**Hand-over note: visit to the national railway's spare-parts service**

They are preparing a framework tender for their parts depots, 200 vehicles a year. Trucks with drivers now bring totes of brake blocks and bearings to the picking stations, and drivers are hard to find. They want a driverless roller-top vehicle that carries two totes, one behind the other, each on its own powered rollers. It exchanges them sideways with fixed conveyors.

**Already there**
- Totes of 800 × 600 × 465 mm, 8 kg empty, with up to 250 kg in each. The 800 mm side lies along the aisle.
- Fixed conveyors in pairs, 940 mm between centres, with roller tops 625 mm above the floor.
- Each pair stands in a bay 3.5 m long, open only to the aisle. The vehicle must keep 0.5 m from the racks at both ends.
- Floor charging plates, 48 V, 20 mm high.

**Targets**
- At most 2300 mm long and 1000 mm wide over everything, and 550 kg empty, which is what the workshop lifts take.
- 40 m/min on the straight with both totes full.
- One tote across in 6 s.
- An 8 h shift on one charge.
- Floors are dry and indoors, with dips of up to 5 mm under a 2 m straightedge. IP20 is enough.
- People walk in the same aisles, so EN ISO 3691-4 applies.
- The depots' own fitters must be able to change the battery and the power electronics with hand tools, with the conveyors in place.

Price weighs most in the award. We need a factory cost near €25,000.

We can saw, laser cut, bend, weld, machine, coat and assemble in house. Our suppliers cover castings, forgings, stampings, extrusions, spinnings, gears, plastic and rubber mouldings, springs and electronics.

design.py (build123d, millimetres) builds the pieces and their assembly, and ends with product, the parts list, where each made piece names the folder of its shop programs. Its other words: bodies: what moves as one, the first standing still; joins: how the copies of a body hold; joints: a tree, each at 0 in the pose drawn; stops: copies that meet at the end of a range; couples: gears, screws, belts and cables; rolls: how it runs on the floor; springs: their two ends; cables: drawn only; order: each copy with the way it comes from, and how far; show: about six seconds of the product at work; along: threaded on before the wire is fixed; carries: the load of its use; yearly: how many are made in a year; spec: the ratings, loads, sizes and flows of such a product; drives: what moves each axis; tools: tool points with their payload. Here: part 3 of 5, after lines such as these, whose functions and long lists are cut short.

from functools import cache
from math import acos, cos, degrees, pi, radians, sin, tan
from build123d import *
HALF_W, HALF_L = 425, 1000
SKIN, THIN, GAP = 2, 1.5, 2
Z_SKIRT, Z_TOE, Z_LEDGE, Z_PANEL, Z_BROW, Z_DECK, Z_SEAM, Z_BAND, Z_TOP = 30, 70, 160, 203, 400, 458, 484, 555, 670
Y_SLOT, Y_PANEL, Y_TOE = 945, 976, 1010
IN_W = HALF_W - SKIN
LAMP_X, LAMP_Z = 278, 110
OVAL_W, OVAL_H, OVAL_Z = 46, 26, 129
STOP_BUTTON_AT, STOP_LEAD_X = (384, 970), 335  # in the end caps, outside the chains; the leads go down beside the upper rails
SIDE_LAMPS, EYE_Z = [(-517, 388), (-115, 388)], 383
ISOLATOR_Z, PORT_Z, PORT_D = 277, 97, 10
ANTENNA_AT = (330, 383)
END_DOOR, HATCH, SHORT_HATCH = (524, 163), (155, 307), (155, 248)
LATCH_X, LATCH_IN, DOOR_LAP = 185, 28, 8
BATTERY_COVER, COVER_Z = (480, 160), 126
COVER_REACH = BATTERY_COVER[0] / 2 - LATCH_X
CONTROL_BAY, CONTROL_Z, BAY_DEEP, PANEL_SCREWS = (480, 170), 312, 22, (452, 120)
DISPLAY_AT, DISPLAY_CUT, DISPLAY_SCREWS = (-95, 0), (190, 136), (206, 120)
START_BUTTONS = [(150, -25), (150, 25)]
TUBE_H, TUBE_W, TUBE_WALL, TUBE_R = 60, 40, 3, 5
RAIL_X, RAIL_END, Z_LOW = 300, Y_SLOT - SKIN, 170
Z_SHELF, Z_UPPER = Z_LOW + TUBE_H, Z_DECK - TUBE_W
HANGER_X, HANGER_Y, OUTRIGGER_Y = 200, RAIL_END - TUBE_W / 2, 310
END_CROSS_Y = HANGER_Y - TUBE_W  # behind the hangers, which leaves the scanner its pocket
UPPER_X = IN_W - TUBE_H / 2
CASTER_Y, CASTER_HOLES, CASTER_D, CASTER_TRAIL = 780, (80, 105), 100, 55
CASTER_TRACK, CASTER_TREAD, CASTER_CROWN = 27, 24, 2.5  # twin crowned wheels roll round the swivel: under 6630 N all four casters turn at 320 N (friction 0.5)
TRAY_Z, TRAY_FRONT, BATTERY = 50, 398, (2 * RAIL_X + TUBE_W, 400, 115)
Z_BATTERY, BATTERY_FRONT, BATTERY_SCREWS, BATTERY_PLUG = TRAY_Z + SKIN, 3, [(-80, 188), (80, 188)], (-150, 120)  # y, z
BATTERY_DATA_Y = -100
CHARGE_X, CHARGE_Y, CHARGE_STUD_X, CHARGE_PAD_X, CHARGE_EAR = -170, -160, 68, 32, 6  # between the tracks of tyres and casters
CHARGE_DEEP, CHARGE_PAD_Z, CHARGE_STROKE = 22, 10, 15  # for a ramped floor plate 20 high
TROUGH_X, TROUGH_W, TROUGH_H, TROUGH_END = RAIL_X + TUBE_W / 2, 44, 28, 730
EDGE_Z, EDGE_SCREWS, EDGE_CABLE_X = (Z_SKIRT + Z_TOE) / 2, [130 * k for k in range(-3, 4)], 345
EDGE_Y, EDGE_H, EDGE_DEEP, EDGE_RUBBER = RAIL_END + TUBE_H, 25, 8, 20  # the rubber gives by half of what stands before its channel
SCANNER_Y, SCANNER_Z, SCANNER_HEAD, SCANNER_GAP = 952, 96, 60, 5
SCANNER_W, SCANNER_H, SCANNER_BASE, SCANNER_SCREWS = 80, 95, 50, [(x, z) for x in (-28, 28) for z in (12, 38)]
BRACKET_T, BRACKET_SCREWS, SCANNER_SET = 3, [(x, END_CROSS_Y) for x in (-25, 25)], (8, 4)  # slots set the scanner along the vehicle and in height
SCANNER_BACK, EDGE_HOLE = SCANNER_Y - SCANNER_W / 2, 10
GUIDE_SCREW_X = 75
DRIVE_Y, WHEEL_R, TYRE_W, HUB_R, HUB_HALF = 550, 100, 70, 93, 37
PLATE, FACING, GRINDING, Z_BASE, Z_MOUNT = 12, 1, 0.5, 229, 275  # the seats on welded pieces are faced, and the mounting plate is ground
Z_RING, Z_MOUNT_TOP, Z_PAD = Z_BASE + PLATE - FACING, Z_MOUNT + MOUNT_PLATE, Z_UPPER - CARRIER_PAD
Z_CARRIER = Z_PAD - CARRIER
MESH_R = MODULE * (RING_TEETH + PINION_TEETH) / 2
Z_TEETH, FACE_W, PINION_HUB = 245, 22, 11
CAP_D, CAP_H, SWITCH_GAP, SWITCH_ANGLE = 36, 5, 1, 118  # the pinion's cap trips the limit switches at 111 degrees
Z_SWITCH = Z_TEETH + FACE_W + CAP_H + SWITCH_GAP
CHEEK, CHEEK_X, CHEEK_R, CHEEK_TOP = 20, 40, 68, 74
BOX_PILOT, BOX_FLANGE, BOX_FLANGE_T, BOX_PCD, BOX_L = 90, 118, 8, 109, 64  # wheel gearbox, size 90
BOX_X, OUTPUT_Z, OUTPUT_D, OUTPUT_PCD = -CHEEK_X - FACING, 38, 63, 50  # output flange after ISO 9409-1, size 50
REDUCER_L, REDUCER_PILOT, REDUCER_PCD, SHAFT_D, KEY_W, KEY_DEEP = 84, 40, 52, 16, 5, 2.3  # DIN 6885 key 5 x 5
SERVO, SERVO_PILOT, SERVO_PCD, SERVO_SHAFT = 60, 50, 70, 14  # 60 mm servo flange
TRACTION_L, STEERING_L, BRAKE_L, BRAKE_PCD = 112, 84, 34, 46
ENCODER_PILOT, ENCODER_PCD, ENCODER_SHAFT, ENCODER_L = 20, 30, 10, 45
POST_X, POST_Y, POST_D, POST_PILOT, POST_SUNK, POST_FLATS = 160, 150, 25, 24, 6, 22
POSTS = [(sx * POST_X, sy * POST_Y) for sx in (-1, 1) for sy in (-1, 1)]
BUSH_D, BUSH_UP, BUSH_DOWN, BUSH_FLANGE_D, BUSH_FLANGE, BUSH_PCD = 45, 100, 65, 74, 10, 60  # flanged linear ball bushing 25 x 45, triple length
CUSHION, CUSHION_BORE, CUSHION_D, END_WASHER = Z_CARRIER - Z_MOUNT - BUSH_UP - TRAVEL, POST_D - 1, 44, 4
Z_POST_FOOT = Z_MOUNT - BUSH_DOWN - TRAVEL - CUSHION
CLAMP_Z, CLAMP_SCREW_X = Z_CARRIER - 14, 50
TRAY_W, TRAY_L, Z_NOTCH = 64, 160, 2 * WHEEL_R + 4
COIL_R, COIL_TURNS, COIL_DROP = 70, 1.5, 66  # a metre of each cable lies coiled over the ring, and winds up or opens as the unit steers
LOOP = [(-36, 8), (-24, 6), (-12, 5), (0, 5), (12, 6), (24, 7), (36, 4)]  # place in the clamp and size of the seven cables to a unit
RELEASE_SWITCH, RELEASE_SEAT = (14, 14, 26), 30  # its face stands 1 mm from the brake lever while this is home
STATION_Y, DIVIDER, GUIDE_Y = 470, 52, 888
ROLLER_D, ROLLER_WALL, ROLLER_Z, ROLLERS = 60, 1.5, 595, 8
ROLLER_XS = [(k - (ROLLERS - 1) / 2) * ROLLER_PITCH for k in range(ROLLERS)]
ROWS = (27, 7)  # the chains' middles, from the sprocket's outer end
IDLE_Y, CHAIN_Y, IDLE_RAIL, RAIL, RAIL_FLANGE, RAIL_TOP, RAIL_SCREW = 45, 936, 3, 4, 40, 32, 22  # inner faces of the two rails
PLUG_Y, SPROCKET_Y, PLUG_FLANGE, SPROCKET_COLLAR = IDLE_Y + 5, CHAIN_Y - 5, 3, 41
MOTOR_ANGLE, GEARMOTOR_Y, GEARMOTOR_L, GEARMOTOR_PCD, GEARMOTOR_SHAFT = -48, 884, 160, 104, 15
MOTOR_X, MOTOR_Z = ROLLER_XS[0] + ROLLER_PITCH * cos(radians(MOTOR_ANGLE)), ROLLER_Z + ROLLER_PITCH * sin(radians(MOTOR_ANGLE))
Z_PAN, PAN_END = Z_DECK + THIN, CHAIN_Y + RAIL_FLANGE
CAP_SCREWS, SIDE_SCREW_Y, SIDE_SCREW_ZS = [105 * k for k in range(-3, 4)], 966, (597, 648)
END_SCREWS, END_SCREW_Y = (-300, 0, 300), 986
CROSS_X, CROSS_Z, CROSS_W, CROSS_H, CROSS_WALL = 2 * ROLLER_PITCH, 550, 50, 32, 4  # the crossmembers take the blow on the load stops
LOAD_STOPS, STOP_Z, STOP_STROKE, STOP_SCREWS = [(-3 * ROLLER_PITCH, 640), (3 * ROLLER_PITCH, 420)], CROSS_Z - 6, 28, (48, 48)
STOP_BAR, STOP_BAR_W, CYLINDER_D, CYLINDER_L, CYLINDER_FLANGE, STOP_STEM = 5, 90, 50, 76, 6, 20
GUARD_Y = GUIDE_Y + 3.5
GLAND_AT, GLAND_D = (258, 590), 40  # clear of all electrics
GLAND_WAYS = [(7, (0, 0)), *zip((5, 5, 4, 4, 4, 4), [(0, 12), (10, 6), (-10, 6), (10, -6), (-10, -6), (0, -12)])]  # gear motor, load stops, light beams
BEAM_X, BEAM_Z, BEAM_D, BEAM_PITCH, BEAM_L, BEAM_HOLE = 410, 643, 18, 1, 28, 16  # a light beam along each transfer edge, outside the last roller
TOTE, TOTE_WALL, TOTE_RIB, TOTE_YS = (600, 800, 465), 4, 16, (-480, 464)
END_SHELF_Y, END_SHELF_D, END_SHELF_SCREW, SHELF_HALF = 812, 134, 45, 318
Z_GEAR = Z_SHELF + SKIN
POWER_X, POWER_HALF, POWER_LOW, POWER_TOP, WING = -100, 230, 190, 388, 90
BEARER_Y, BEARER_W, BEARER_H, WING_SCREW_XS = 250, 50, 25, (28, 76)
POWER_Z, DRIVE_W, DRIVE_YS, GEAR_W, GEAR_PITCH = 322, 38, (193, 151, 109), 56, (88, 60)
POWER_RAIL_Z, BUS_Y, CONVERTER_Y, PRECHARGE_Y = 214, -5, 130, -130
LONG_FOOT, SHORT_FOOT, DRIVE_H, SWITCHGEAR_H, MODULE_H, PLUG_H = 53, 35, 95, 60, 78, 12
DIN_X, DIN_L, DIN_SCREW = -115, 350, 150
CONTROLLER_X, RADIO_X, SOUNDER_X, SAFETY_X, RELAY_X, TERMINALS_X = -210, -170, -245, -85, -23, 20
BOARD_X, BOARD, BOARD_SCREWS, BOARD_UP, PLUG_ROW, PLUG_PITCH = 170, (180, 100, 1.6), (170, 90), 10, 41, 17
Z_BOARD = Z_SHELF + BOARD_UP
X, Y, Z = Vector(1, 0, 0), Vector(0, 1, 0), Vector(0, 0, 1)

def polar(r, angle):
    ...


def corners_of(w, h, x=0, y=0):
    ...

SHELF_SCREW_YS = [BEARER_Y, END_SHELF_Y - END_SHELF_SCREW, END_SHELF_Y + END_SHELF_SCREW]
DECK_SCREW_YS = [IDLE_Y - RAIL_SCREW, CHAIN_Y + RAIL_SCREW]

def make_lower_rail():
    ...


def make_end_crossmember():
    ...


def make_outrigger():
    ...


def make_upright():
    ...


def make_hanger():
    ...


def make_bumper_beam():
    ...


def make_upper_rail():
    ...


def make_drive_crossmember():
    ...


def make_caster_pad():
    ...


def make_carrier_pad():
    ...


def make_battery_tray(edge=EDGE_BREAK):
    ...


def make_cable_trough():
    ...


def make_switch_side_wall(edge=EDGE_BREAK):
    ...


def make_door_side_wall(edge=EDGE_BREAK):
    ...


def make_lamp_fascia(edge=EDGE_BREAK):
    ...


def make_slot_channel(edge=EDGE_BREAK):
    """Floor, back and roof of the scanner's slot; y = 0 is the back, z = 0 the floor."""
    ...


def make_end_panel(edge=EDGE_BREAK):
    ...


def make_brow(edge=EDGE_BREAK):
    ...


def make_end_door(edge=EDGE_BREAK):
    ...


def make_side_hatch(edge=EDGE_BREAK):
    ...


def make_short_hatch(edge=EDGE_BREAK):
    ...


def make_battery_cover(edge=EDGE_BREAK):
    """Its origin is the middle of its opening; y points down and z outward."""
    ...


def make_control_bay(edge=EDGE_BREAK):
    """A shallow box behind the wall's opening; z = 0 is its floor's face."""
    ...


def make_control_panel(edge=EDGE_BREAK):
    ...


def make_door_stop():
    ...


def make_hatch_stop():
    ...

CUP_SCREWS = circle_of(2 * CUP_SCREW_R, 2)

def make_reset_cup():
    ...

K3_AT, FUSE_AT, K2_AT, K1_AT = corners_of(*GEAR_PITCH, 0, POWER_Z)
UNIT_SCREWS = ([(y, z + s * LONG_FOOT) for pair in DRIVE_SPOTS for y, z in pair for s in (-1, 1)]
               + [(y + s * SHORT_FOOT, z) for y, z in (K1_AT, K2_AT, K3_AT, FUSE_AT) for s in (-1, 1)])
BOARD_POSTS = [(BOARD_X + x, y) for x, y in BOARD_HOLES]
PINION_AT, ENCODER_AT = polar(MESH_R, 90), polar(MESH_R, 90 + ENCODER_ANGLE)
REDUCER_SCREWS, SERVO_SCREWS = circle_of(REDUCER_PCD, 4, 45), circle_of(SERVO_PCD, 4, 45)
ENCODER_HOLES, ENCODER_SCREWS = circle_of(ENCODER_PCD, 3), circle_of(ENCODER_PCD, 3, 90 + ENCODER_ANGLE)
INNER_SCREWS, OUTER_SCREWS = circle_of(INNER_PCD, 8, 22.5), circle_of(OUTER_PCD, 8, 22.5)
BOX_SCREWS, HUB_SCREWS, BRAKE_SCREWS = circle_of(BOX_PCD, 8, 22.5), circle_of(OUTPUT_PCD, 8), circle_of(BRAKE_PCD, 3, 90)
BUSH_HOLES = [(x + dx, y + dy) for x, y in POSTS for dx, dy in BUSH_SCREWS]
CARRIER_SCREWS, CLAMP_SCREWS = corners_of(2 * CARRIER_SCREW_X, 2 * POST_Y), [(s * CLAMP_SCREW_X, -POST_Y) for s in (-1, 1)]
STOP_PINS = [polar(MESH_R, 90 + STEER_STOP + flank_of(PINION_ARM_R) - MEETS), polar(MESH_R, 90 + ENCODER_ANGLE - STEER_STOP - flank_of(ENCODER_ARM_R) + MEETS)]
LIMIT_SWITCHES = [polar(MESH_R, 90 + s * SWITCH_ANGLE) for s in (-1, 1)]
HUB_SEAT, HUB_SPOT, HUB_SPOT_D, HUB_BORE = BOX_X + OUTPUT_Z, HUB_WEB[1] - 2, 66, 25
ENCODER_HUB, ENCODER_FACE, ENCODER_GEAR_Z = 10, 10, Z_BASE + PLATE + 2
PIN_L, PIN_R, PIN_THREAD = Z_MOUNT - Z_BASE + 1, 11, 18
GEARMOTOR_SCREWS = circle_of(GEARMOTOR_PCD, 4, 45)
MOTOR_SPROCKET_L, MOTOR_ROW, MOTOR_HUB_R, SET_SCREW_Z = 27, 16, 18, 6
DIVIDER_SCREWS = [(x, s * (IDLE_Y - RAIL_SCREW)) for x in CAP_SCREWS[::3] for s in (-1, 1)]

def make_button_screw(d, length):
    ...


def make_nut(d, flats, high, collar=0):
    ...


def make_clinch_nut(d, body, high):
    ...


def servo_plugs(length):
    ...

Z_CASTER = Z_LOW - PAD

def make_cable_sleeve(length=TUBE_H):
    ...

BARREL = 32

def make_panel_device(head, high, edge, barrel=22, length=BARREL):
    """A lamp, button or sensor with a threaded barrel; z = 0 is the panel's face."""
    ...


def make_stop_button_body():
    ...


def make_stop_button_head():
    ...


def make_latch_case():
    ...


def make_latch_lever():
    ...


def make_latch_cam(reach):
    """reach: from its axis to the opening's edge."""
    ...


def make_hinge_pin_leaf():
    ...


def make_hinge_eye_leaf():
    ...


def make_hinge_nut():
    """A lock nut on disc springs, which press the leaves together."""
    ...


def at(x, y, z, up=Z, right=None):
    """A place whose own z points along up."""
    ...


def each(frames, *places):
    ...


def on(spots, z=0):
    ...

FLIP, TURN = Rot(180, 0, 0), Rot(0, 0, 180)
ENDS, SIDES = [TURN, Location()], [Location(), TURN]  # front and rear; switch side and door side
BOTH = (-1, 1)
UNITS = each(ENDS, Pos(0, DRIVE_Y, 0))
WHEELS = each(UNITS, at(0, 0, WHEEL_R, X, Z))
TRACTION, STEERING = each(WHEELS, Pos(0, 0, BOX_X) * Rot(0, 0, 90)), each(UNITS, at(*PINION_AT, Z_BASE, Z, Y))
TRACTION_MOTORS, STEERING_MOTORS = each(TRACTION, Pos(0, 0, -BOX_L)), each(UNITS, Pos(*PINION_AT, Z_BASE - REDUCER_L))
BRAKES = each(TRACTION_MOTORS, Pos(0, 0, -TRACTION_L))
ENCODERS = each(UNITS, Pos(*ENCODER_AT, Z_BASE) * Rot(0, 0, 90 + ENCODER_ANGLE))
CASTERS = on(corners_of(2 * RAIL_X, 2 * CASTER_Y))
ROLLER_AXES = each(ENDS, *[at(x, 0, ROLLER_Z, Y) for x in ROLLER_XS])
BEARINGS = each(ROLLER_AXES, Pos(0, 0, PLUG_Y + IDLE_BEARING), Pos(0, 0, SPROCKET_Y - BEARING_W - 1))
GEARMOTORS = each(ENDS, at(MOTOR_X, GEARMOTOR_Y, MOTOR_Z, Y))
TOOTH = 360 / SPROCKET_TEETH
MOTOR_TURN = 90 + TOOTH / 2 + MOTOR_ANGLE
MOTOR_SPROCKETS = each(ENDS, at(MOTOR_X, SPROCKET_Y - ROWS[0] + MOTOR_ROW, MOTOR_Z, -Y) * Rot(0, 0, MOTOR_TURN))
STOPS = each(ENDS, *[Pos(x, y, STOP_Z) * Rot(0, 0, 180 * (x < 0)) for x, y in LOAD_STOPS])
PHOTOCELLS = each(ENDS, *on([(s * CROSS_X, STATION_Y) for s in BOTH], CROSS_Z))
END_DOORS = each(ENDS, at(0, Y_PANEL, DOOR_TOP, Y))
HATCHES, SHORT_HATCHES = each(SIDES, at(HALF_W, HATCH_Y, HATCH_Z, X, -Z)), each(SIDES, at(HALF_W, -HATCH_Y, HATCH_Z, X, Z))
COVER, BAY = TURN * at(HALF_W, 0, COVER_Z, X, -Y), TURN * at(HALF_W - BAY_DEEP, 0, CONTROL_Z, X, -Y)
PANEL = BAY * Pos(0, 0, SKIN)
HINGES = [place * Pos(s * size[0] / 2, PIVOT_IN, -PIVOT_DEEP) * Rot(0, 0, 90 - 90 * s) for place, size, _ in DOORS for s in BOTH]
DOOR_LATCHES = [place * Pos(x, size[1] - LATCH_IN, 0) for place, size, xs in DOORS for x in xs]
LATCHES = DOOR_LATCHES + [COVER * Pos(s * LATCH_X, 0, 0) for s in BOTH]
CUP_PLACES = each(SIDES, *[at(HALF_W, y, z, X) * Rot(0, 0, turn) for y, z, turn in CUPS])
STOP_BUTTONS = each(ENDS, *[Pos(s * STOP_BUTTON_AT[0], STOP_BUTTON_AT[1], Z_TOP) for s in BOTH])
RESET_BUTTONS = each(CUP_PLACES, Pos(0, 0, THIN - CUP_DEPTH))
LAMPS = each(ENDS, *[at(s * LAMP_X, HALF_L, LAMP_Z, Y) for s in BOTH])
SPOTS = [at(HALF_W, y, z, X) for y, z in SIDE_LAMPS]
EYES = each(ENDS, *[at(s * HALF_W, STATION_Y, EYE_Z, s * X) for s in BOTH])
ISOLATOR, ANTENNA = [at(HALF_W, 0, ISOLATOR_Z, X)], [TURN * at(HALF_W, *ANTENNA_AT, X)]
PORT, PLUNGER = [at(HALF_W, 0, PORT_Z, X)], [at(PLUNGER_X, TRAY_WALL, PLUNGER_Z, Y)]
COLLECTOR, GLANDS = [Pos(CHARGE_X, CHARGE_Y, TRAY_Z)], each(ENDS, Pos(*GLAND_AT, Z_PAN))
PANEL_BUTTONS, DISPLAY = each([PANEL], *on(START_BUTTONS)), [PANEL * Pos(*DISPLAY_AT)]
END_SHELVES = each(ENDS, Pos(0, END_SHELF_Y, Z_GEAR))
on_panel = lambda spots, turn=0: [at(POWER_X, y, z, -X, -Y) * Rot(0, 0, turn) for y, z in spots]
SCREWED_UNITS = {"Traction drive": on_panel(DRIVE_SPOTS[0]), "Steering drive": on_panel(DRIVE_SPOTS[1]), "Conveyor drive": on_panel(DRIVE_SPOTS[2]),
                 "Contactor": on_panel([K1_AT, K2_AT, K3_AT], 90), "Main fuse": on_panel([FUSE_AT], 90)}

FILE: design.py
CLIPPED_UNITS = {"Converter": on_panel([(CONVERTER_Y, POWER_RAIL_Z)]), "Bus terminal block": on_panel([(BUS_Y, POWER_RAIL_Z)]), "Precharge module": on_panel([(PRECHARGE_Y, POWER_RAIL_Z)])}
FEET, WING_FEET = on_panel(UNIT_SCREWS), on([(POWER_X + x, s * BEARER_Y) for s in BOTH for x in WING_SCREW_XS], Z_GEAR)
DIN_RAILS = each(END_SHELVES, Pos(DIN_X, 0)) + on_panel([(0, POWER_RAIL_Z)])
DIN_FEET = each(DIN_RAILS, *[Pos(s * DIN_SCREW, 0) for s in BOTH])
SHELF_NUTS = each(ENDS, *[Pos(s * RAIL_X, y, Z_SHELF) for y in SHELF_SCREW_YS for s in BOTH])
DECK_NUTS = each(ENDS, *[Pos(s * UPPER_X, y, Z_DECK) for y in DECK_SCREW_YS for s in BOTH])
BATTERY_NUTS = [at(-BATTERY[0] / 2, y, z, -X) for y, z in BATTERY_SCREWS]
BRACKET_NUTS = each(ENDS, *[at(x, y, Z_LOW, -Z) for x, y in BRACKET_SCREWS])
SENSOR_NUTS = each(ENDS, *[at(s * GUIDE_SCREW_X, RAIL_END, EDGE_Z, -Y) for s in BOTH])
proud = lambda places, z: each(places, Pos(0, 0, z))
behind = lambda places, t=SKIN: each(places, Pos(0, 0, -t) * FLIP)

AT = {
    # chassis
    "Lower rail": [Pos(s * RAIL_X, 0, Z_LOW + TUBE_H / 2) for s in BOTH],
    "Battery tray": [Pos(0, 0, TRAY_Z)],
    "End crossmember": each(ENDS, Pos(0, END_CROSS_Y, Z_LOW + TUBE_H / 2)),
    "Outrigger": each(SIDES, *[Pos(TROUGH_X, s * OUTRIGGER_Y, Z_LOW + TUBE_H / 2) for s in BOTH]),
    "Caster pad": each(CASTERS, Pos(0, 0, Z_CASTER)),
    "Hanger": each(ENDS, *[Pos(s * HANGER_X, HANGER_Y, Z_SKIRT) for s in BOTH]),
    "Bumper beam": each(ENDS, Pos(0, RAIL_END + TUBE_H / 2, EDGE_Z)),
    "Upright": each(UNITS, *[Pos(sx * RAIL_X, sy * POST_Y, Z_SHELF) for sy in BOTH for sx in BOTH]),
    "Drive crossmember": each(UNITS, *[Pos(0, s * POST_Y, Z_UPPER + TUBE_W / 2) for s in BOTH]),
    "Carrier pad": each(UNITS, *on(CARRIER_SCREWS, Z_PAD)),
    "Cable trough": each(SIDES, Pos(TROUGH_X, 0, Z_SHELF)),
    "Upper rail": each(SIDES, Pos(UPPER_X, 0, Z_UPPER + TUBE_W / 2)),
    # skin
    "Switch side wall": each(SIDES[:1], Pos(HALF_W, 0, 0)),
    "Door side wall": each(SIDES[1:], Pos(HALF_W, 0, 0)),
    "Lamp fascia": each(ENDS, Pos(0, HALF_L, Z_TOE)),
    "Slot channel": each(ENDS, Pos(0, Y_SLOT, Z_LEDGE)),
    "End panel": each(ENDS, Pos(0, Y_PANEL, Z_PANEL)),
    "Brow": each(ENDS, Pos(0, HALF_L, Z_BROW)),
    "End door": END_DOORS, "Side hatch": HATCHES, "Short hatch": SHORT_HATCHES, "Battery cover": [COVER], "Control bay": [BAY], "Control panel": [PANEL],
    "Panel screw, thread lock": each([PANEL], *on(corners_of(*PANEL_SCREWS))), "Bay nut": behind(each([BAY], *on(corners_of(*PANEL_SCREWS)))),
    "Door stop": each(END_DOORS, Pos(0, END_DOOR[1], -SKIN)),
    "Hatch stop": each(HATCHES, Pos(0, HATCH[1], -SKIN)) + each(SHORT_HATCHES, Pos(0, SHORT_HATCH[1], -SKIN))
                  + [COVER * Rot(0, 0, -90 * s) * Pos(0, BATTERY_COVER[0] / 2, -SKIN) for s in BOTH],
    "Hinge pin leaf": HINGES, "Hinge eye leaf": HINGES, "Hinge friction nut": each(HINGES, at(-22, 0, 0, -X)),
    "Latch case": LATCHES, "Latch lever": LATCHES, "Latch cam": DOOR_LATCHES, "Latch nut": behind(LATCHES),
    "Cover cam": [place * Rot(0, 0, -90 * s) for place, s in zip(LATCHES[-2:], BOTH)],
    "Reset cup": CUP_PLACES, "Cup screw, thread lock": each(CUP_PLACES, *on(CUP_SCREWS, THIN)), "Cup nut": behind(each(CUP_PLACES, *on(CUP_SCREWS))),
    "Emergency stop button": STOP_BUTTONS, "Emergency stop head": STOP_BUTTONS, "Reset button": RESET_BUTTONS,
    "Button nut": behind(STOP_BUTTONS + RESET_BUTTONS, THIN),
    "Button sleeve": each(ENDS, *[Pos(s * STOP_LEAD_X, END_SCREW_Y, Z_DECK + SKIN) for s in BOTH]),
    "Signal lamp": LAMPS, "Side lamp": SPOTS, "Antenna": ANTENNA, "Lamp nut": behind(LAMPS + SPOTS + ANTENNA),
    "Docking transceiver": EYES, "Transceiver nut": behind(EYES),
    "Pendant socket": PORT, "Socket nut": behind(PORT), "Oval window": each(ENDS, at(0, HALF_L, OVAL_Z, Y)),
    "Isolator plate": ISOLATOR, "Isolator knob": ISOLATOR, "Isolator switch": each(ISOLATOR, Pos(0, 0, -SKIN)),
    "Display": DISPLAY, "Display screw, thread lock": each(DISPLAY, *on(corners_of(*DISPLAY_SCREWS), 5)), "Display nut": behind(each(DISPLAY, *on(corners_of(*DISPLAY_SCREWS)))),
    "Start button": PANEL_BUTTONS, "Start button nut": behind(PANEL_BUTTONS),
    "Edge channel": each(ENDS, Pos(0, EDGE_Y, EDGE_Z)), "Safety edge": each(ENDS, Pos(0, EDGE_Y, EDGE_Z)),
    "Channel screw, thread lock": each(ENDS, *[at(x, EDGE_Y + 1.5, EDGE_Z, Y) for x in EDGE_SCREWS]),
    "Cable sleeve": each(ENDS, at(EDGE_CABLE_X, RAIL_END, EDGE_Z, -Y)),
    "Scanner": each(ENDS, Pos(0, SCANNER_Y, SCANNER_Z)), "Scanner bracket": each(ENDS, Pos(0, SCANNER_BACK, SCANNER_Z)),
    "Scanner screw, thread lock": each(ENDS, *[at(x, SCANNER_BACK - BRACKET_T, SCANNER_Z + z, -Y) for x, z in SCANNER_SCREWS]),
    "Bracket screw, thread lock": proud(BRACKET_NUTS, BRACKET_T), "Bracket nut": BRACKET_NUTS,
    "Guide sensor": each(ENDS, at(0, RAIL_END, EDGE_Z, -Y)),
    "Guide sensor screw": proud(SENSOR_NUTS, 22), "Guide sensor nut": SENSOR_NUTS,
    # casters
    "Caster plate": CASTERS, "Caster fork": CASTERS, "Caster wheel": each(CASTERS, *[at(s * CASTER_TRACK / 2, CASTER_TRAIL, CASTER_D / 2, X) for s in BOTH]),
    "Caster screw, thread lock": each(CASTERS, *[at(x, y, Z_CASTER - 6, -Z) for x, y in corners_of(*CASTER_HOLES)]),
    # steer-drive units
    "Base plate": each(UNITS, Pos(0, 0, Z_BASE)), "Cable tray": each(UNITS, Pos(0, 0, Z_NOTCH)),
    "Motor cheek": each(UNITS, at(-CHEEK_X, 0, WHEEL_R, X)),
    "Wheel hub": WHEELS, "Tyre": WHEELS, "Hub screw, thread lock": each(WHEELS, *on(HUB_SCREWS, HUB_SPOT)),
    "Wheel reducer housing": TRACTION, "Wheel reducer output": TRACTION, "Wheel reducer input": TRACTION,
    "Wheel reducer screw, thread lock": each(TRACTION, *on(BOX_SCREWS, BOX_FLANGE_T)),
    "Traction motor stator": TRACTION_MOTORS, "Traction motor rotor": TRACTION_MOTORS,
    "Traction motor screw": each(TRACTION_MOTORS, *[at(x, y, -7, -Z) for x, y in SERVO_SCREWS]),
    "Brake body": BRAKES, "Brake disc": BRAKES, "Brake release switch": BRAKES, "Brake lever": each(BRAKES, Pos(0, 0, -BRAKE_L)),
    "Brake screw": each(BRAKES, *[at(x, y, -BRAKE_L, -Z) for x, y in BRAKE_SCREWS]),
    "Steering reducer housing": STEERING, "Steering reducer output": STEERING, "Steering reducer input": STEERING,
    "Steering reducer screw, thread lock": each(STEERING, *on(REDUCER_SCREWS, PLATE)),
    "Steering motor stator": STEERING_MOTORS, "Steering motor rotor": each(STEERING_MOTORS, Rot(0, 0, 90)),
    "Steering motor screw": each(STEERING_MOTORS, *[at(x, y, -7, -Z) for x, y in SERVO_SCREWS]),
    "Steering pinion": each(STEERING, Pos(0, 0, 5)), "Pinion cap": each(STEERING, Pos(0, 0, 5 + PINION_HUB + FACE_W)),
    "Pinion screw, thread lock": each(STEERING, Pos(0, 0, 5 + PINION_HUB + FACE_W + CAP_H)),

    "Steering encoder case": ENCODERS, "Steering encoder shaft": ENCODERS,
    "Encoder screw": each(UNITS, *[Pos(ENCODER_AT[0] + x, ENCODER_AT[1] + y, Z_BASE + PLATE) for x, y in ENCODER_SCREWS]),
    "Encoder gear": each(ENCODERS, Pos(0, 0, ENCODER_GEAR_Z - Z_BASE)),
    "Encoder set screw": each(ENCODERS, at(ENCODER_SHAFT / 2 + 7.5, 0, ENCODER_GEAR_Z + 4 - Z_BASE, X)),
    "Slewing outer ring": each(UNITS, at(0, 0, Z_RING, Z, Y)), "Slewing inner ring": each(UNITS, Pos(0, 0, Z_RING)),
    "Inner ring screw": each(UNITS, *on(INNER_SCREWS, Z_RING + 21)), "Cable guide": each(UNITS, Pos(0, 0, Z_RING + 30)),
    "Mounting plate": each(UNITS, Pos(0, 0, Z_MOUNT)), "Outer ring screw": each(UNITS, *on(OUTER_SCREWS, Z_MOUNT_TOP)),
    "Stop pin": each(UNITS, *on(STOP_PINS, Z_MOUNT)), "Stop buffer": each(UNITS, *on(STOP_PINS, Z_MOUNT - PIN_L)),
    "Stop pin screw": each(UNITS, *on(STOP_PINS, Z_MOUNT_TOP)),
    "Limit switch": each(UNITS, *on(LIMIT_SWITCHES, Z_SWITCH)), "Limit switch nut": each(UNITS, *on(LIMIT_SWITCHES, Z_MOUNT_TOP)),
    "Linear bushing": each(UNITS, *on(POSTS, Z_MOUNT)), "Bushing screw, thread lock": each(UNITS, *[at(x, y, Z_MOUNT + 6 - BUSH_FLANGE, -Z) for x, y in BUSH_HOLES]),
    "Suspension spring": each(UNITS, *on(POSTS, Z_MOUNT_TOP)),
    "Carrier": each(UNITS, Pos(0, 0, Z_CARRIER)), "Carrier screw, thread lock": each(UNITS, *[at(x, y, Z_CARRIER, -Z) for x, y in CARRIER_SCREWS]),
    "Guide post": each(UNITS, *on(POSTS, Z_CARRIER + POST_SUNK)), "Post screw, thread lock": each(UNITS, *on(POSTS, Z_PAD)),
    "Bump cushion": each(UNITS, *on(POSTS, Z_CARRIER - CUSHION)), "Rebound cushion": each(UNITS, *on(POSTS, Z_POST_FOOT)),
    "Post washer": each(UNITS, *[at(x, y, Z_POST_FOOT, -Z) for x, y in POSTS]),
    "Post end screw, thread lock": each(UNITS, *[at(x, y, Z_POST_FOOT - END_WASHER, -Z) for x, y in POSTS]),
    "Cable clamp": each(UNITS, Pos(0, -POST_Y, Z_CARRIER)),
    "Clamp screw": each(UNITS, *[at(x, y, Z_CARRIER - 24, -Z) for x, y in CLAMP_SCREWS]),
    # electrics
    "Battery": [Pos(0, 0, Z_BATTERY)], "Battery screw, thread lock": proud(BATTERY_NUTS, BATTERY_FRONT), "Battery nut": BATTERY_NUTS,
    "Plunger body": PLUNGER, "Plunger pin": PLUNGER, "Plunger weld nut": PLUNGER,
    "Charging block": COLLECTOR, "Charging pad": each(COLLECTOR, *[Pos(s * CHARGE_PAD_X, 0, CHARGE_PAD_Z - TRAY_Z) for s in BOTH]),
    "Charging block stud": each(COLLECTOR, *[at(s * CHARGE_STUD_X, 0, SKIN, -Z) for s in BOTH]),
    "Charging block nut": each(COLLECTOR, *[at(s * CHARGE_STUD_X, 0, -CHARGE_EAR, -Z) for s in BOTH]),
    "Drive panel": [Pos(POWER_X, 0, 0)], "Panel bearer": on([(0, s * BEARER_Y) for s in BOTH], Z_SHELF),
    "Wing screw, thread lock": proud(WING_FEET, SKIN), "Bearer nut": behind(WING_FEET),
    "Control shelf": each(END_SHELVES, Pos(0, 0, -SKIN)),
    "Shelf screw, thread lock": proud(SHELF_NUTS, SKIN), "Shelf nut": SHELF_NUTS,
    **SCREWED_UNITS, **CLIPPED_UNITS,
    "Foot screw, thread lock": proud(FEET, 3), "Foot nut": behind(FEET),
    "DIN rail": DIN_RAILS, "DIN rail screw, thread lock": proud(DIN_FEET, 1), "DIN rail nut": behind(DIN_FEET),
    "Terminal strip": each(END_SHELVES, Pos(TERMINALS_X, 0)), "Safety relay": each(END_SHELVES, Pos(RELAY_X, 0)),
    "Safety controller": each(END_SHELVES[:1], Pos(SAFETY_X, 0)), "Safety input module": each(END_SHELVES[1:], Pos(SAFETY_X, 0)),
    "Controller": each(END_SHELVES[:1], Pos(CONTROLLER_X, 0)), "Radio": each(END_SHELVES[1:], Pos(RADIO_X, 0)), "Sounder": each(END_SHELVES[1:], Pos(SOUNDER_X, 0)),
    "IO board": each(END_SHELVES, Pos(BOARD_X, 0, BOARD_UP - SKIN)), "Board standoff": each(END_SHELVES, *on(BOARD_POSTS, -SKIN)),
    "Board screw": each(END_SHELVES, *on(BOARD_POSTS, BOARD_UP - SKIN + BOARD[2])),
    # conveyors
    "Deck pan": each(ENDS, Pos(0, 0, Z_DECK)),
    "Idle rail": each(ENDS, Pos(0, IDLE_Y, ROLLER_Z) * TURN), "Conveyor rail": each(ENDS, Pos(0, CHAIN_Y, ROLLER_Z)),
    "Conveyor crossmember": each(ENDS, *[Pos(s * CROSS_X, IDLE_Y, CROSS_Z) for s in BOTH]),
    "Left band": each(ENDS, Pos(HALF_W, 0, Z_SEAM + 1)), "Right band": each(ENDS, Pos(-HALF_W, 0, Z_SEAM + 1)),
    "Chain guard": each(ENDS, Pos(0, GUARD_Y, Z_PAN)),
    "Stop bracket": STOPS,
    "Load stop cylinder": STOPS, "Load stop plunger": STOPS, "Load stop head": STOPS,
    "Cylinder screw, thread lock": each(STOPS, *on(corners_of(*STOP_SCREWS), CYLINDER_FLANGE)),
    "Photocell": PHOTOCELLS, "Photocell nut": behind(PHOTOCELLS, CROSS_WALL), "Cable gland": GLANDS, "Gland nut": behind(GLANDS, THIN),
    "Light beam": each(ENDS, *[at(s * BEAM_X, IDLE_Y, BEAM_Z, Y) for s in BOTH]), "Reflector": each(ENDS, *[at(s * BEAM_X, CHAIN_Y, BEAM_Z, -Y) for s in BOTH]),
    "Gearmotor case": GEARMOTORS, "Gearmotor shaft": each(GEARMOTORS, Rot(0, 0, -MOTOR_TURN)),
    "Motor sprocket": MOTOR_SPROCKETS, "Sprocket set screw": each(MOTOR_SPROCKETS, at(0, GEARMOTOR_SHAFT / 2 + 10, SET_SCREW_Z, Y)),
    "Motor bracket": each(ENDS, Pos(MOTOR_X, GEARMOTOR_Y, MOTOR_Z)), "Gearmotor screw, thread lock": each(GEARMOTORS, *on(GEARMOTOR_SCREWS, RAIL)),
    "Roller tube": each(ROLLER_AXES, Pos(0, 0, PLUG_Y + PLUG_FLANGE)), "Roller plug": each(ROLLER_AXES, Pos(0, 0, PLUG_Y)),
    "Roller sprocket": each(ENDS, *[at(x, SPROCKET_Y, ROLLER_Z, -Y) * Rot(0, 0, 90 + k % 2 * TOOTH / 2) for k, x in enumerate(ROLLER_XS)]),
    "Roller bearing inner": BEARINGS, "Roller bearing outer": BEARINGS,
    "Roller axle": each(ROLLER_AXES, Pos(0, 0, IDLE_Y)),
    "Axle spacer": each(ROLLER_AXES, Pos(0, 0, CHAIN_Y - 0.1) * FLIP),
    "Axle screw, thread lock": each(ROLLER_AXES, Pos(0, 0, CHAIN_Y + RAIL)),
    "Chain": each(ENDS, at(ROLLER_XS[0], SPROCKET_Y - ROWS[0], ROLLER_Z, -Y) * Rot(0, 0, MOTOR_ANGLE),
                  *[at(x, SPROCKET_Y - ROWS[1 - k % 2], ROLLER_Z, -Y) * Rot(k % 2 * 180, 0, 0) for k, x in enumerate(ROLLER_XS[:-1])]),
    "Deck screw, thread lock": each(ENDS, *[Pos(s * UPPER_X, y, Z_PAN + t) for y, t in zip(DECK_SCREW_YS, (IDLE_RAIL, RAIL)) for s in BOTH]), "Deck nut": DECK_NUTS,
    "End plate": each(ENDS, Pos(0, HALF_L, Z_DECK)), "End plate screw, thread lock": each(ENDS, *[Pos(x, END_SCREW_Y, Z_DECK + SKIN) for x in END_SCREWS]),
    "Weld nut": each(ENDS, *[at(x, END_SCREW_Y, Z_DECK - SKIN, -Z) for x in END_SCREWS], *[at(s * (IN_W - THIN), SIDE_SCREW_Y, z, -s * X) for s in BOTH for z in SIDE_SCREW_ZS]),
    "End cap": each(ENDS, Pos(0, HALF_L, Z_TOP)), "Divider cap": [Pos(0, 0, Z_TOP)],
    "Cap screw, thread lock": each(ENDS, *[Pos(x, CHAIN_Y + RAIL_SCREW, Z_TOP) for x in CAP_SCREWS]) + on(DIVIDER_SCREWS, Z_TOP)
                 + each(ENDS, *[at(s * HALF_W, SIDE_SCREW_Y, z, s * X) for s in BOTH for z in SIDE_SCREW_ZS]),
    "Tote": [Pos(0, y, ROLLER_Z + ROLLER_D / 2) for y in TOTE_YS],
}


def spot(place, *point):
    return [round(v, 3) for v in (place * Pos(*point)).position]


def way(place, direction=Z):
    return [round(v, 5) for v in (place * Pos(direction)).position - place.position]


END_NAMES = ("front", "rear")

# ======================================================================== electrics
# 48 V, 60 A, single cores of 10 mm2. Plus: battery plug > main fuse > isolator > contactors 1 and 2 in series > bus block. Minus: battery plug > bus block.
# Bus block: each cable has a way of its own. The upper row has the six fused two-pole ways; the lower one has three ways on minus, a gap, and two on plus.
# Precharge: after contactor 1 has closed, a relay and 22 ohm bridge contactor 2 (2.3 A at most), which closes once the drives are at 90 % of the battery's voltage.
# Each contactor's lead has four cores, for its coil and its mirror contact; a welded contactor bars the restart.
# Charging contacts: plus over contactor 3 to the main fuse, minus to the bus block. The battery reports charge, current and temperature to the controller over CAN.
# 48 V from the bus block, two cores of 2.5 mm2, a 20 A fuse each: traction drives (12 A, 36 A peak), steering drives (6 A, 18 A peak), conveyor drives (5 A, 10 A peak).
# 24 V, 10 A: converter with its own fuse, fed ahead of the contactors > both fused terminal strips > controller, safety modules, radio and the two IO boards (3 A each); the controller feeds display, start buttons and pendant socket.
# 24 V for the load stops, 2 A at each end: IO board > a loop of two cores through the safety relay's contacts > IO board > the two load stops and their end switches. The safety module works the relay and reads its feedback contact.
# The cables from the terminal strips to the rail modules and between the strips carry 24 V and CAN; the chain from safety module to all three drives carries 24 V, CAN and torque-off.
# Traction drive: motor power, motor encoder and brake (24 V, 0.3 A), three cables through the slewing ring.
# Steering drive: motor power, motor encoder and absolute encoder, three cables through the slewing ring; and the two limit switches.
# Brake release switch: the seventh cable through the slewing ring, four cores, to the safety module.
# Conveyor drive: one cable through the deck's gland, with the gear motor's phases, Hall sensors and brake.
# IO board, on CAN: two load stops (1 A each) with their four end switches, two signal lamps, side lamps or sounder, two light beams, two transceivers, guide sensor.
#   Each pin-out on the board has a plug of its own series or pin count, so no lead fits where it would do harm.
#   The vehicle drives only while all four stops report "raised", all four light beams see their reflectors, and the station reports its own edge clear.
#   An arriving tote runs at half speed from the far photocell to its stops. While a tote crosses at one conveyor, the other is locked.
# The controller finds its way by both scanners' ranges, which come over Ethernet, and by the wheels' encoders; the guide sensors serve the last metre at a station.
# Safety controller (front) and its input module (rear), two channels: four stop buttons, four reset buttons, two safety edges, two scanners, two brake release switches, and each unit's wheel speed and steering angle.
#   A scanner's warning field slows the vehicle. Its protective field stops it on the motors, with the contactors closed, and it goes on by itself two seconds after the field is clear.
#   No scanner or edge guards the flanks. Full speed and thrust hold only while both units are within 5 degrees of straight, where no point of a flank moves sideways faster than 0.13 m/s.
#   Past 5 degrees on either unit, the sideways speed of the four corners, worked out from both units' speeds and angles, is held to 0.15 m/s, the driving thrust to 400 N, and the sounder runs. Braking is never limited.
#   To swing the casters round, the thrust may rise to 700 N while no corner moves faster than 0.05 m/s, but never toward a station's face within 0.5 m; a sideways approach starts 0.7 m off that face.
#   Curves and sideways moves lie on level floor and keep 0.5 m between the swept outline and anything fixed, but for the station's own face.
#   Where docking shortens a scanner's field, the speed is held to 0.05 m/s. Loaded, the vehicle then stops 5.4 mm after a touch (3 to trip, 1 in 20 ms, 1.4 at the rated 900 N), within the safety edge's 10.
#   A stop button, an edge or overspeed opens both safety relays at once and stops the vehicle on its motors; half a second later torque goes off, the brakes close and contactors 1 and 2 open, until a reset button is pressed.
#   Without their supply the load stops rise on their damped springs with 30 N, or rest under a tote; none can be pulled down.
#   While a brake lever is off its home, torque stays off and no reset is taken.
cables = []
RED, DARK, ORANGE, GREEN, GREY, YELLOW, VIOLET = (f"{colour} rubber" for colour in ("#c0281e", "black", "#e8731a", "#2e8b3d", "grey", "#e0c020", "#6a3d9a"))
MODULE_TOP, BOARD_TOP = Z_GEAR + MODULE_H, Z_BOARD + BOARD[2]
WAY_PITCH, LAYER = 17, 10


def run(body, frame, d, corners):
    """A cable's way on one body: straight from corner to corner, and bent round each at three diameters."""
    points, marks = [Vector(*c) for c in corners], []
    heads = [(b - a).normalized() for a, b in zip(points, points[1:])]
    marks.append((points[0], heads[0]))
    for corner, before, after in zip(points[1:], heads, heads[1:]):
        lead = 3 * d * tan(radians(before.get_angle(after)) / 2)
        marks += [(corner - before * lead, before), (corner + after * lead, after)]
    marks.append((points[-1], heads[-1]))
    marks = [m for m, later in zip(marks, marks[1:]) if (m[0] - later[0]).length > 0.1] + marks[-1:]
    return [[body, spot(frame, *point), way(frame, head)] for point, head in marks]


def cable(d, finish, corners, frame=Location(), *further):
    """further: (body, frame, corners) beyond a free loop."""
    cables.append({"d": d, "finish": finish, "through": run("chassis", frame, d, corners) + [mark for body, place, more in further for mark in run(body, place, d, more)]})


def coil(k, unit, steering, x, y):
    """Cable k's turns over the ring: the upper ones stay with the clamp, the lower ones go with the fork and curl in to x, y."""
    r, top, sweep = COIL_R + 8 * (1 - k % 3), CLAMP_Z - 9 * (k // 3), 360 * COIL_TURNS
    fall, curl, low = COIL_DROP / (radians(sweep) * r), (r - x) / 2, top - COIL_DROP - 2
    return ([["chassis" if a < sweep / 2 else steering, spot(unit, *polar(r, 180 - a), top - COIL_DROP * a / sweep), way(unit, Vector(*polar(1, 90 - a), -fall).normalized())]
             for a in (0, 90, 180, sweep - 180, sweep - 90, sweep)]
            + [[steering, spot(unit, *point, low), way(unit, head)] for point, head in (((r, y - 32), -Y), ((x + curl, y - 32 - curl), -X), ((x, y - 32), Y))])


def down(x, y, z, height):
    return [(x, y, height), (x, y, z)]


def hop(a, b, height):
    return down(*a, height)[::-1] + down(*b, height)


def lane(side, k):
    """x and z of one of the lanes in a trough: six side by side, in three layers."""
    return side * (TROUGH_X + 7 + 6 * (k % 6)), Z_SHELF + 7 + 9 * (k // 6)


def trough_to(side, k, target, height):
    x, z = lane(side, k)
    return [(x, target[1], z), (x, target[1], height)] + down(*target, height)


def trunk(side, k, a, b, height):
    return trough_to(side, k, a, height)[::-1] + trough_to(side, k, b, height)


def socket(row, k):
    return BOARD_X + (k - 4) * PLUG_PITCH, END_SHELF_Y + row * PLUG_ROW, BOARD_TOP


def module(x, dx, dy, s=1):
    """A plug on a module of the control shelf; s = -1 gives the front one's in the vehicle's frame."""
    return s * (x + dx), s * (END_SHELF_Y + dy), MODULE_TOP


def drive_way(h, k, column, row):
    """A plug on the face of end h's drive k: the outer (1) or inner (-1) column, rows 0 to 4 from the top."""
    return POWER_X - DRIVE_H, BOTH[h] * (DRIVE_YS[k] + 9 * column), POWER_Z + WAY_PITCH * (2 - row)


def gear_way(centre, column, row):
    """A plug on a contactor or the fuse: the upper row (1) is one side of it and the lower row (-1) the other; the coil's lead lies in the middle."""
    return POWER_X - SWITCHGEAR_H, centre[0] + WAY_PITCH * column, centre[1] + WAY_PITCH * row


def rail_way(y, row):
    return POWER_X - MODULE_H, y, POWER_RAIL_Z + WAY_PITCH * row


def out(plug, k):
    """Straight out of a plug on the drive panel, to layer k before the drives."""
    return [plug, (POWER_X - DRIVE_H - 25 - LAYER * k, *plug[1:])]


def link(a, b, k):
    return out(a, k) + out(b, k)[::-1]


def over(plug, k, storey, x):
    """Out to layer k, up, and back over the panel's top to x."""
    corners, z = out(plug, k), POWER_TOP + LAYER * (storey + 1)
    return corners + [(*corners[1][:2], z), (x, plug[1], z)]


def below(plug, k, y, z):
    """Out to layer k, down to z, and along the rail's modules to y."""
    corners = out(plug, k)
    return corners + [(*corners[1][:2], z)] * (z != plug[2]) + [(corners[1][0], y, z)]


def from_panel(plug, k, storey, track, target, height):
    """Over the panel's top, down into the switch side's trough, and on to a control shelf."""
    x, z = lane(1, track)
    return over(plug, k, storey, x) + [(x, plug[1], z)] + trough_to(1, track, target, height)


def through(k, high, under, *target):
    """Down way k of the deck's gland, and on to the target."""
    x, y = [a + b for a, b in zip(GLAND_AT, GLAND_WAYS[k][1])]
    return down(x, y, under, high) + ([(x, target[1], under)] + down(*target, under) if target else [])


def from_wall(side, k, y, z, target, height):
    x, floor = lane(side, k)
    return [(side * (HALF_W - BARREL), y, z), (x, y, z), (x, y, floor)] + trough_to(side, k, target, height)


# ---- the drives and their units
for h, end in enumerate(END_NAMES):
    s, frame, unit = BOTH[h], ENDS[h], UNITS[h]
    level_z, plug_y, under = Z_BASE - 15, -SERVO / 2 - 16, WHEEL_R + 50  # the traction motor's cables pass under the posts
    motor_x, switch_z = BOX_X - BOX_L, WHEEL_R + RELEASE_SEAT + RELEASE_SWITCH[1] / 2
    power_x, encoder_x = (motor_x + z for z in servo_plugs(TRACTION_L))
    power_z, encoder_z = (Z_BASE - REDUCER_L + z for z in servo_plugs(STEERING_L))
    switch_x = motor_x - TRACTION_L - BRAKE_L - 4 + RELEASE_SWITCH[2]
    on_fork = [(ORANGE, [(-23, -12, level_z), (power_x, -12, level_z), (power_x, -82, level_z), (power_x, -82, WHEEL_R), (power_x, plug_y, WHEEL_R)]),
               (GREEN, [(-14, 0, level_z), (-148, 0, level_z), (-148, 0, under), (encoder_x, 0, under), (encoder_x, -72, under), (encoder_x, -72, WHEEL_R), (encoder_x, plug_y, WHEEL_R)]),
               (DARK, [(-6, 12, level_z), (-162, 12, level_z), (-162, 12, under)] + down(motor_x - TRACTION_L - 16, 12, WHEEL_R + 25.3, under)),
               (GREY, [(6, -12, level_z), (125, -12, level_z), (125, -12, 150), (*ENCODER_AT, 150), (*ENCODER_AT, Z_BASE - ENCODER_L)]),
               (GREEN, [(13, 0, level_z), (115, 0, level_z), (115, 0, encoder_z), (115, MESH_R, encoder_z), (SERVO / 2 + 16, MESH_R, encoder_z)]),
               (ORANGE, [(20, 12, level_z), (102, 12, level_z), (102, 12, power_z), (102, MESH_R, power_z), (SERVO / 2 + 16, MESH_R, power_z)]),
               (YELLOW, [(0, 22, level_z), (-134, 22, level_z), (-134, 22, switch_z), (switch_x + 20, 0, switch_z), (switch_x, 0, switch_z)])]
    for k, ((x, d), (finish, corners)) in enumerate(zip(LOOP, on_fork)):
        if k < 6:
            row, storey = (k, k + 3) if k < 3 else (5 - k, 5 - k)
            start = over(drive_way(h, k // 3, 1, row), row, storey, s * x)
            start += [(s * x, s * 260, start[-1][2]), (s * x, s * 350, CLAMP_Z)]
        else:
            track, floor = lane(1, 7)
            start = trough_to(1, 7, module(SAFETY_X, 15, -36, s), 325)[::-1] + [(track, s * 330, floor), (track, s * 330, CLAMP_Z - 22), (s * x, s * 330, CLAMP_Z - 22), (s * x, s * 370, CLAMP_Z)]
        cable(d, finish, start + [(s * x, s * (DRIVE_Y - POST_Y + 14), CLAMP_Z)])
        cables[-1]["through"] += coil(k, unit, f"{end} steering", *corners[0][:2]) + run(f"{end} steering", unit, d, [(*corners[0][:2], Z_RING + 20)] + corners)
    for k, (x, y) in enumerate(LIMIT_SWITCHES):
        start, aside = over(drive_way(h, 1, -1, k), k, k, 70 + 15 * k), s * (200 * k - 100)
        start += [(70 + 15 * k, s * 280, start[-1][2]), (70 + 15 * k, s * 280, 340 - LAYER * k), (aside, s * 350, 340 - LAYER * k), (aside, s * 385, 330), (aside, s * (DRIVE_Y - 130), 330)]
        cable(4, GREY, start, Location(), (f"{end} suspension", unit, [(x, y, Z_SWITCH + 56), (x, y, Z_SWITCH + 46)]))
    cable(4, YELLOW, from_panel(drive_way(h, 0, -1, 0), 0, 3, 14, module(SAFETY_X, -15, -36, s), 335))  # wheel speed
    cable(4, YELLOW, from_panel(drive_way(h, 1, -1, 2), 2, 3, 6, module(SAFETY_X, 0, -30, s), 355))  # steering angle
    cable(5, VIOLET, from_panel(drive_way(h, 0, -1, 1), 1, 4, 17, module(SAFETY_X, -30, -36, s), 345))
    for k in range(2):
        cable(4, VIOLET, link(drive_way(h, k, -1, 3), drive_way(h, k + 1, 1, 3), -1))
    for k in range(3):
        cable(7, RED, link(rail_way(BUS_Y + s * (75 - 20 * k), 1), drive_way(h, k, -1, 4), 0))
    gearmotor = [(MOTOR_X, GEARMOTOR_Y - GEARMOTOR_L, 512), (MOTOR_X, 695, 512), (180, 695, 512)] + through(0, 512, 380) + [(GLAND_AT[0], 320, 380), (GLAND_AT[0], 320, 310)]
    plug = drive_way(h, 2, -1, 0)
    cable(7, ORANGE, [(s * x, s * y, z) for x, y, z in gearmotor] + [(50, s * 300, 310), (50, plug[1], 310)] + over(plug, 0, 0, 50)[::-1])

# ---- each end's control shelf
for h, frame in enumerate(ENDS):
    cable(5, RED, hop(module(TERMINALS_X, 15, -41), socket(-1, 0), 325), frame)
    cable(5, VIOLET, hop(module(TERMINALS_X, 15, -30), socket(-1, 1), 330), frame)
    cable(4, RED, hop(module(TERMINALS_X, -15, 0), module(SAFETY_X, 30, 0), 325), frame)
    cable(5, RED, hop(module(RELAY_X, 0, 42), socket(1, 4), 340), frame)
    cable(4, YELLOW, hop(module(SAFETY_X, 33, 14), module(RELAY_X, 0, 14), 325), frame)
    for k, (finish, target, height) in enumerate(((YELLOW, module(SAFETY_X, 25, 40), 330), (GREEN, module((CONTROLLER_X + 45, RADIO_X)[h], -15, 40), 325))):
        x, z = -60 - 15 * k, SCANNER_Z + 32 - 16 * k
        cable(5, finish, [(-SCANNER_W / 2, HANGER_Y + 5, z), (x, HANGER_Y + 5, z), (x, HANGER_Y + 5, height)] + down(*target, height), frame)
    cable(4, YELLOW, [(EDGE_CABLE_X, EDGE_Y + 4, EDGE_Z), (EDGE_CABLE_X, 920, EDGE_Z), (EDGE_CABLE_X, 920, 325), (0, 920, 325)] + down(*module(SAFETY_X, 0, 40), 325), frame)
    cable(4, VIOLET, [(90, RAIL_END - 11, EDGE_Z), (110, RAIL_END - 11, EDGE_Z), (110, RAIL_END - 11, 300)] + down(*socket(1, 0), 300), frame)
    for k, side in enumerate(BOTH):
        target = socket(1, 4 + 3 * side)
        cable(4, GREY, [(side * LAMP_X, HALF_L - BARREL, LAMP_Z), (side * LAMP_X, 950, LAMP_Z), (side * 255, HANGER_Y - 10, LAMP_Z), (side * 255, HANGER_Y - 10, 285), (target[0], HANGER_Y - 10, 285)] + down(*target, 285), frame)
        cable(4, GREY, [(side * CROSS_X, STATION_Y, CROSS_Z - 44), (side * CROSS_X, STATION_Y, 494)] + through(3 + k, 494, (410, 370)[k], *socket(1, 4 + 2 * side)), frame)
        high, under = ((500, 370), (505, 345))[k]
        cable(4, GREY, [(side * BEAM_X, IDLE_Y - BEAM_L, BEAM_Z), (side * BEAM_X, 5, BEAM_Z), (side * BEAM_X, 5, high), (side * 275, 5, high), (side * 275, 300, high)] + through(5 + k, high, under, *socket(-1, 5 + 2 * side)), frame)
        x, y = LOAD_STOPS[k]
        cable(5, DARK, [(x - side * CYLINDER_D / 2, y, 504), (x - side * (70, 45)[k], y, 504)] + through(1 + k, 504, (405, 395)[k], *socket(1, 4 + side)), frame)
        cable(4, GREY, from_wall(side, 12, STATION_Y, EYE_Z, socket(-1, 6 + 2 * side), (385, 325)[k]), frame)
        x, y, z = next(p for p in (spot(frame * place, 0, 0, 6 - BARREL) for place in RESET_BUTTONS) if p[0] * side > 0 and p[1] > 0)
        middle, floor = lane(side, 16)
        cable(4, GREY, [(x, y + 11, z), (x, y + 50, z), (x, y + 50, 290), (middle, y + 100, 290), (middle, y + 160, floor)] + trough_to(side, 16, module(SAFETY_X, 33 * side, -26), 325), frame)
        (x, y), aside, target = STOP_BUTTON_AT, side * STOP_LEAD_X, module(SAFETY_X, 8 * side - 28, 44)
        cable(4, YELLOW, [(side * x, y, Z_TOP - BARREL), (side * x, y, 610), (aside, END_SCREW_Y, 560), (aside, END_SCREW_Y, 430), (aside, target[1], 430)] + down(*target, 430), frame)

# ---- 48 V
MINUS_WAYS, PLUS_WAYS = ([rail_way(BUS_Y + y, -1) for y in ys] for ys in ((-75, -50, -25), (50, 75)))
SWITCH_X, PLUG_X = IN_W - 38, -BATTERY[0] / 2 - BATTERY_FRONT - 10
leads = [[(PLUG_X, y, BATTERY_PLUG[1]), (x, y, BATTERY_PLUG[1]), (x, y, 208), (x, far, 208)] for x, y, far in ((-388, BATTERY_PLUG[0] - 12, -250), (-376, BATTERY_PLUG[0] + 12, -272))]
corners = over(gear_way(FUSE_AT, -1, 1), 9, 3, 0)[:-1]
cable(9, RED, leads[0] + [(-388, -250, 330), (corners[-1][0], -250, corners[-1][2])] + corners[::-1])
cable(9, DARK, leads[1] + [(-376, -272, 290), (-250, -300, 290), (-250, -300, MINUS_WAYS[0][2] - 8)] + below(MINUS_WAYS[0], 3, -220, MINUS_WAYS[0][2])[::-1])
for plug, y, k, storey in ((gear_way(FUSE_AT, 1, -1), -15, -2, 0), (gear_way(K1_AT, -1, 1), 15, -2, 3)):
    cable(9, RED, over(plug, k, storey, 300) + [(300, y, ISOLATOR_Z + 8), (SWITCH_X, y, ISOLATOR_Z + 8)])
cable(9, RED, link(gear_way(K1_AT, -1, -1), gear_way(K2_AT, -1, -1), -3))
cable(9, RED, link(gear_way(K2_AT, 1, 1), PLUS_WAYS[0], 1))
cable(9, RED, link(gear_way(K1_AT, 1, 1), rail_way(CONVERTER_Y - 20, 1), 1))
cable(9, DARK, link(MINUS_WAYS[2], rail_way(CONVERTER_Y - 20, -1), 2))
cable(9, RED, link(gear_way(K3_AT, 1, -1), gear_way(FUSE_AT, 0, -1), -3))
for side, finish, plug, k, z in ((-1, RED, gear_way(K3_AT, -1, 1), 5, 182), (1, DARK, MINUS_WAYS[1], 4, MINUS_WAYS[1][2])):
    x, corners = CHARGE_X + side * CHARGE_PAD_X, below(plug, k, -240 - 10 * (side > 0), z)
    cable(9, finish, [(x, CHARGE_Y - 25, TRAY_Z - 9), (x, corners[-1][1], TRAY_Z - 9), (*corners[-1][:2], 110)] + corners[::-1])
cable(4, RED, link(gear_way(K1_AT, 1, -1), rail_way(PRECHARGE_Y + 10, 1), 1))
cable(4, RED, link(rail_way(PRECHARGE_Y + 10, 0), PLUS_WAYS[1], 1))
for centre, column, k, storey, track, height in ((K1_AT, 0, -3, 0, 1, 325), (K2_AT, 1, -2, 1, 8, 325), (K3_AT, 2, -2, 0, 0, 335)):
    cable(4, YELLOW, from_panel(gear_way(centre, 0, 0), k, storey, track, module(SAFETY_X, 15 * column - 30, 12 + 8 * column, -1), height))
for d, finish, plug, y, track, target, height in ((4, YELLOW, rail_way(PRECHARGE_Y - 10, -1), -290, 13, module(SAFETY_X, -30, -16, -1), 325),
                                                  (6, RED, rail_way(CONVERTER_Y + 20, -1), 290, 13, module(TERMINALS_X, 0, -12), 330)):
    corners, (x, floor) = below(plug, -1, y, plug[2]), lane(-1, track)
    cable(d, finish, corners + [(corners[-1][0], y, 300), (x, y, 300), (x, y, floor)] + trough_to(-1, track, target, height))

# ---- from end to end, and to what stands in the walls
for side, x, y, z, k, height in ((-1, PLUG_X, BATTERY_DATA_Y, BATTERY_PLUG[1], 9, 345), (1, HALF_W - 14, 0, PORT_Z, 9, 325)):
    (track, floor), aside = lane(side, k), side * 380 - 20 * (side < 0)
    cable(4, VIOLET, [(x, y, z), (aside, y, z), (aside, y, 224), (aside, -262, 224), (aside, -262, 285), (track, -310, 285), (track, -350, floor)]
          + trough_to(side, k, module(CONTROLLER_X, 30 + 10 * side, 5 * side, -1), height))
cable(7, RED, trunk(-1, 7, module(TERMINALS_X, 0, -6, -1), module(TERMINALS_X, 0, 14), 335))
cable(5, YELLOW, trunk(-1, 0, module(SAFETY_X, 20, 0, -1), module(SAFETY_X, 0, 0), 330))
cable(5, GREEN, trunk(-1, 8, module(CONTROLLER_X, 0, 36, -1), module(RADIO_X, 0, 10), 345))
cable(5, RED, hop(module(TERMINALS_X, -12, 30), module(CONTROLLER_X, 55, 30), 325), TURN)
cable(4, RED, hop(module(TERMINALS_X, -12, 26), module(RADIO_X, 10, 26), 325))
cable(4, GREY, hop(module(SOUNDER_X, 0, -30), socket(-1, 6), 390))
for k, ((y, z), track, height) in enumerate(zip(SIDE_LAMPS, (13, 10), (390, 405))):
    cable(4, GREY, from_wall(-1, track, -y, z, socket(-1, 6 - k), height), TURN)
cable(4, DARK, from_wall(1, 6, *ANTENNA_AT, module(RADIO_X, 0, -10, -1), 325), TURN)
for k, (point, track, height) in enumerate(zip([(*DISPLAY_AT, -34)] + [(x + 8 * n - 4, y, -BARREL) for n, (x, y) in enumerate(START_BUTTONS)], (14, 17, 10), (365, 335, 325))):
    (middle, floor), (x, y, z) = lane(-1, track), spot(PANEL, *point)
    cable(5 if k == 0 else 4, GREY, [(x, y, z), (middle, y, z), (middle, y, floor)] + trough_to(-1, track, module(CONTROLLER_X, -40 + 20 * k, -30 + 9 * k, -1), height))

if __name__ == "__main__":
    assembly = Compound(children=[
        *[place * make_lower_rail() for place in AT["Lower rail"]],  # Lower rail

        *[place * make_battery_tray() for place in AT["Battery tray"]],  # Battery tray
        *[place * make_end_crossmember() for place in AT["End crossmember"]],  # End crossmember
        *[place * make_outrigger() for place in AT["Outrigger"]],  # Outrigger
        *[place * make_caster_pad() for place in AT["Caster pad"]],  # Caster pad
        *[place * make_hanger() for place in AT["Hanger"]],  # Hanger
        *[place * make_bumper_beam() for place in AT["Bumper beam"]],  # Bumper beam
        *[place * make_upright() for place in AT["Upright"]],  # Upright
        *[place * make_drive_crossmember() for place in AT["Drive crossmember"]],  # Drive crossmember
        *[place * make_carrier_pad() for place in AT["Carrier pad"]],  # Carrier pad
        *[place * make_cable_trough() for place in AT["Cable trough"]],  # Cable trough
        *[place * make_upper_rail() for place in AT["Upper rail"]],  # Upper rail
        *[place * make_switch_side_wall() for place in AT["Switch side wall"]],  # Switch side wall
        *[place * make_door_side_wall() for place in AT["Door side wall"]],  # Door side wall
        *[place * make_lamp_fascia() for place in AT["Lamp fascia"]],  # Lamp fascia
        *[place * make_slot_channel() for place in AT["Slot channel"]],  # Slot channel
        *[place * make_end_panel() for place in AT["End panel"]],  # End panel
        *[place * make_brow() for place in AT["Brow"]],  # Brow
        *[place * make_end_door() for place in AT["End door"]],  # End door
        *[place * make_side_hatch() for place in AT["Side hatch"]],  # Side hatch
        *[place * make_short_hatch() for place in AT["Short hatch"]],  # Short hatch
        *[place * make_battery_cover() for place in AT["Battery cover"]],  # Battery cover
        *[place * make_control_bay() for place in AT["Control bay"]],  # Control bay
        *[place * make_control_panel() for place in AT["Control panel"]],  # Control panel
        *[place * make_door_stop() for place in AT["Door stop"]],  # Door stop
        *[place * make_hatch_stop() for place in AT["Hatch stop"]],  # Hatch stop
        *[place * make_button_screw(4, 8) for place in AT["Panel screw, thread lock"]],  # Panel screw, thread lock
        *[place * make_clinch_nut(4, 7.9, 2) for place in AT["Bay nut"]],  # Bay nut
        *[place * make_hinge_pin_leaf() for place in AT["Hinge pin leaf"]],  # Hinge pin leaf
        *[place * make_hinge_eye_leaf() for place in AT["Hinge eye leaf"]],  # Hinge eye leaf
        *[place * make_hinge_nut() for place in AT["Hinge friction nut"]],  # Hinge friction nut
        *[place * make_latch_case() for place in AT["Latch case"]],  # Latch case
        *[place * make_latch_lever() for place in AT["Latch lever"]],  # Latch lever
        *[place * make_latch_cam(LATCH_IN) for place in AT["Latch cam"]],  # Latch cam
        *[place * make_latch_cam(COVER_REACH) for place in AT["Cover cam"]],  # Cover cam
        *[place * make_nut(22, 26, 6) for place in AT["Latch nut"]],  # Latch nut
        *[place * make_reset_cup() for place in AT["Reset cup"]],  # Reset cup
        *[place * make_button_screw(3, 6) for place in AT["Cup screw, thread lock"]],  # Cup screw, thread lock
        *[place * make_clinch_nut(3, 6.3, 1.5) for place in AT["Cup nut"]],  # Cup nut
        *[place * make_stop_button_body() for place in AT["Emergency stop button"]],  # Emergency stop button
        *[place * make_stop_button_head() for place in AT["Emergency stop head"]],  # Emergency stop head
        *[place * make_panel_device(28, 10, 2) for place in AT["Reset button"]],  # Reset button
        *[place * make_nut(22, 26, 6) for place in AT["Button nut"]],  # Button nut
        *[place * make_cable_sleeve(8) for place in AT["Button sleeve"]],  # Button sleeve
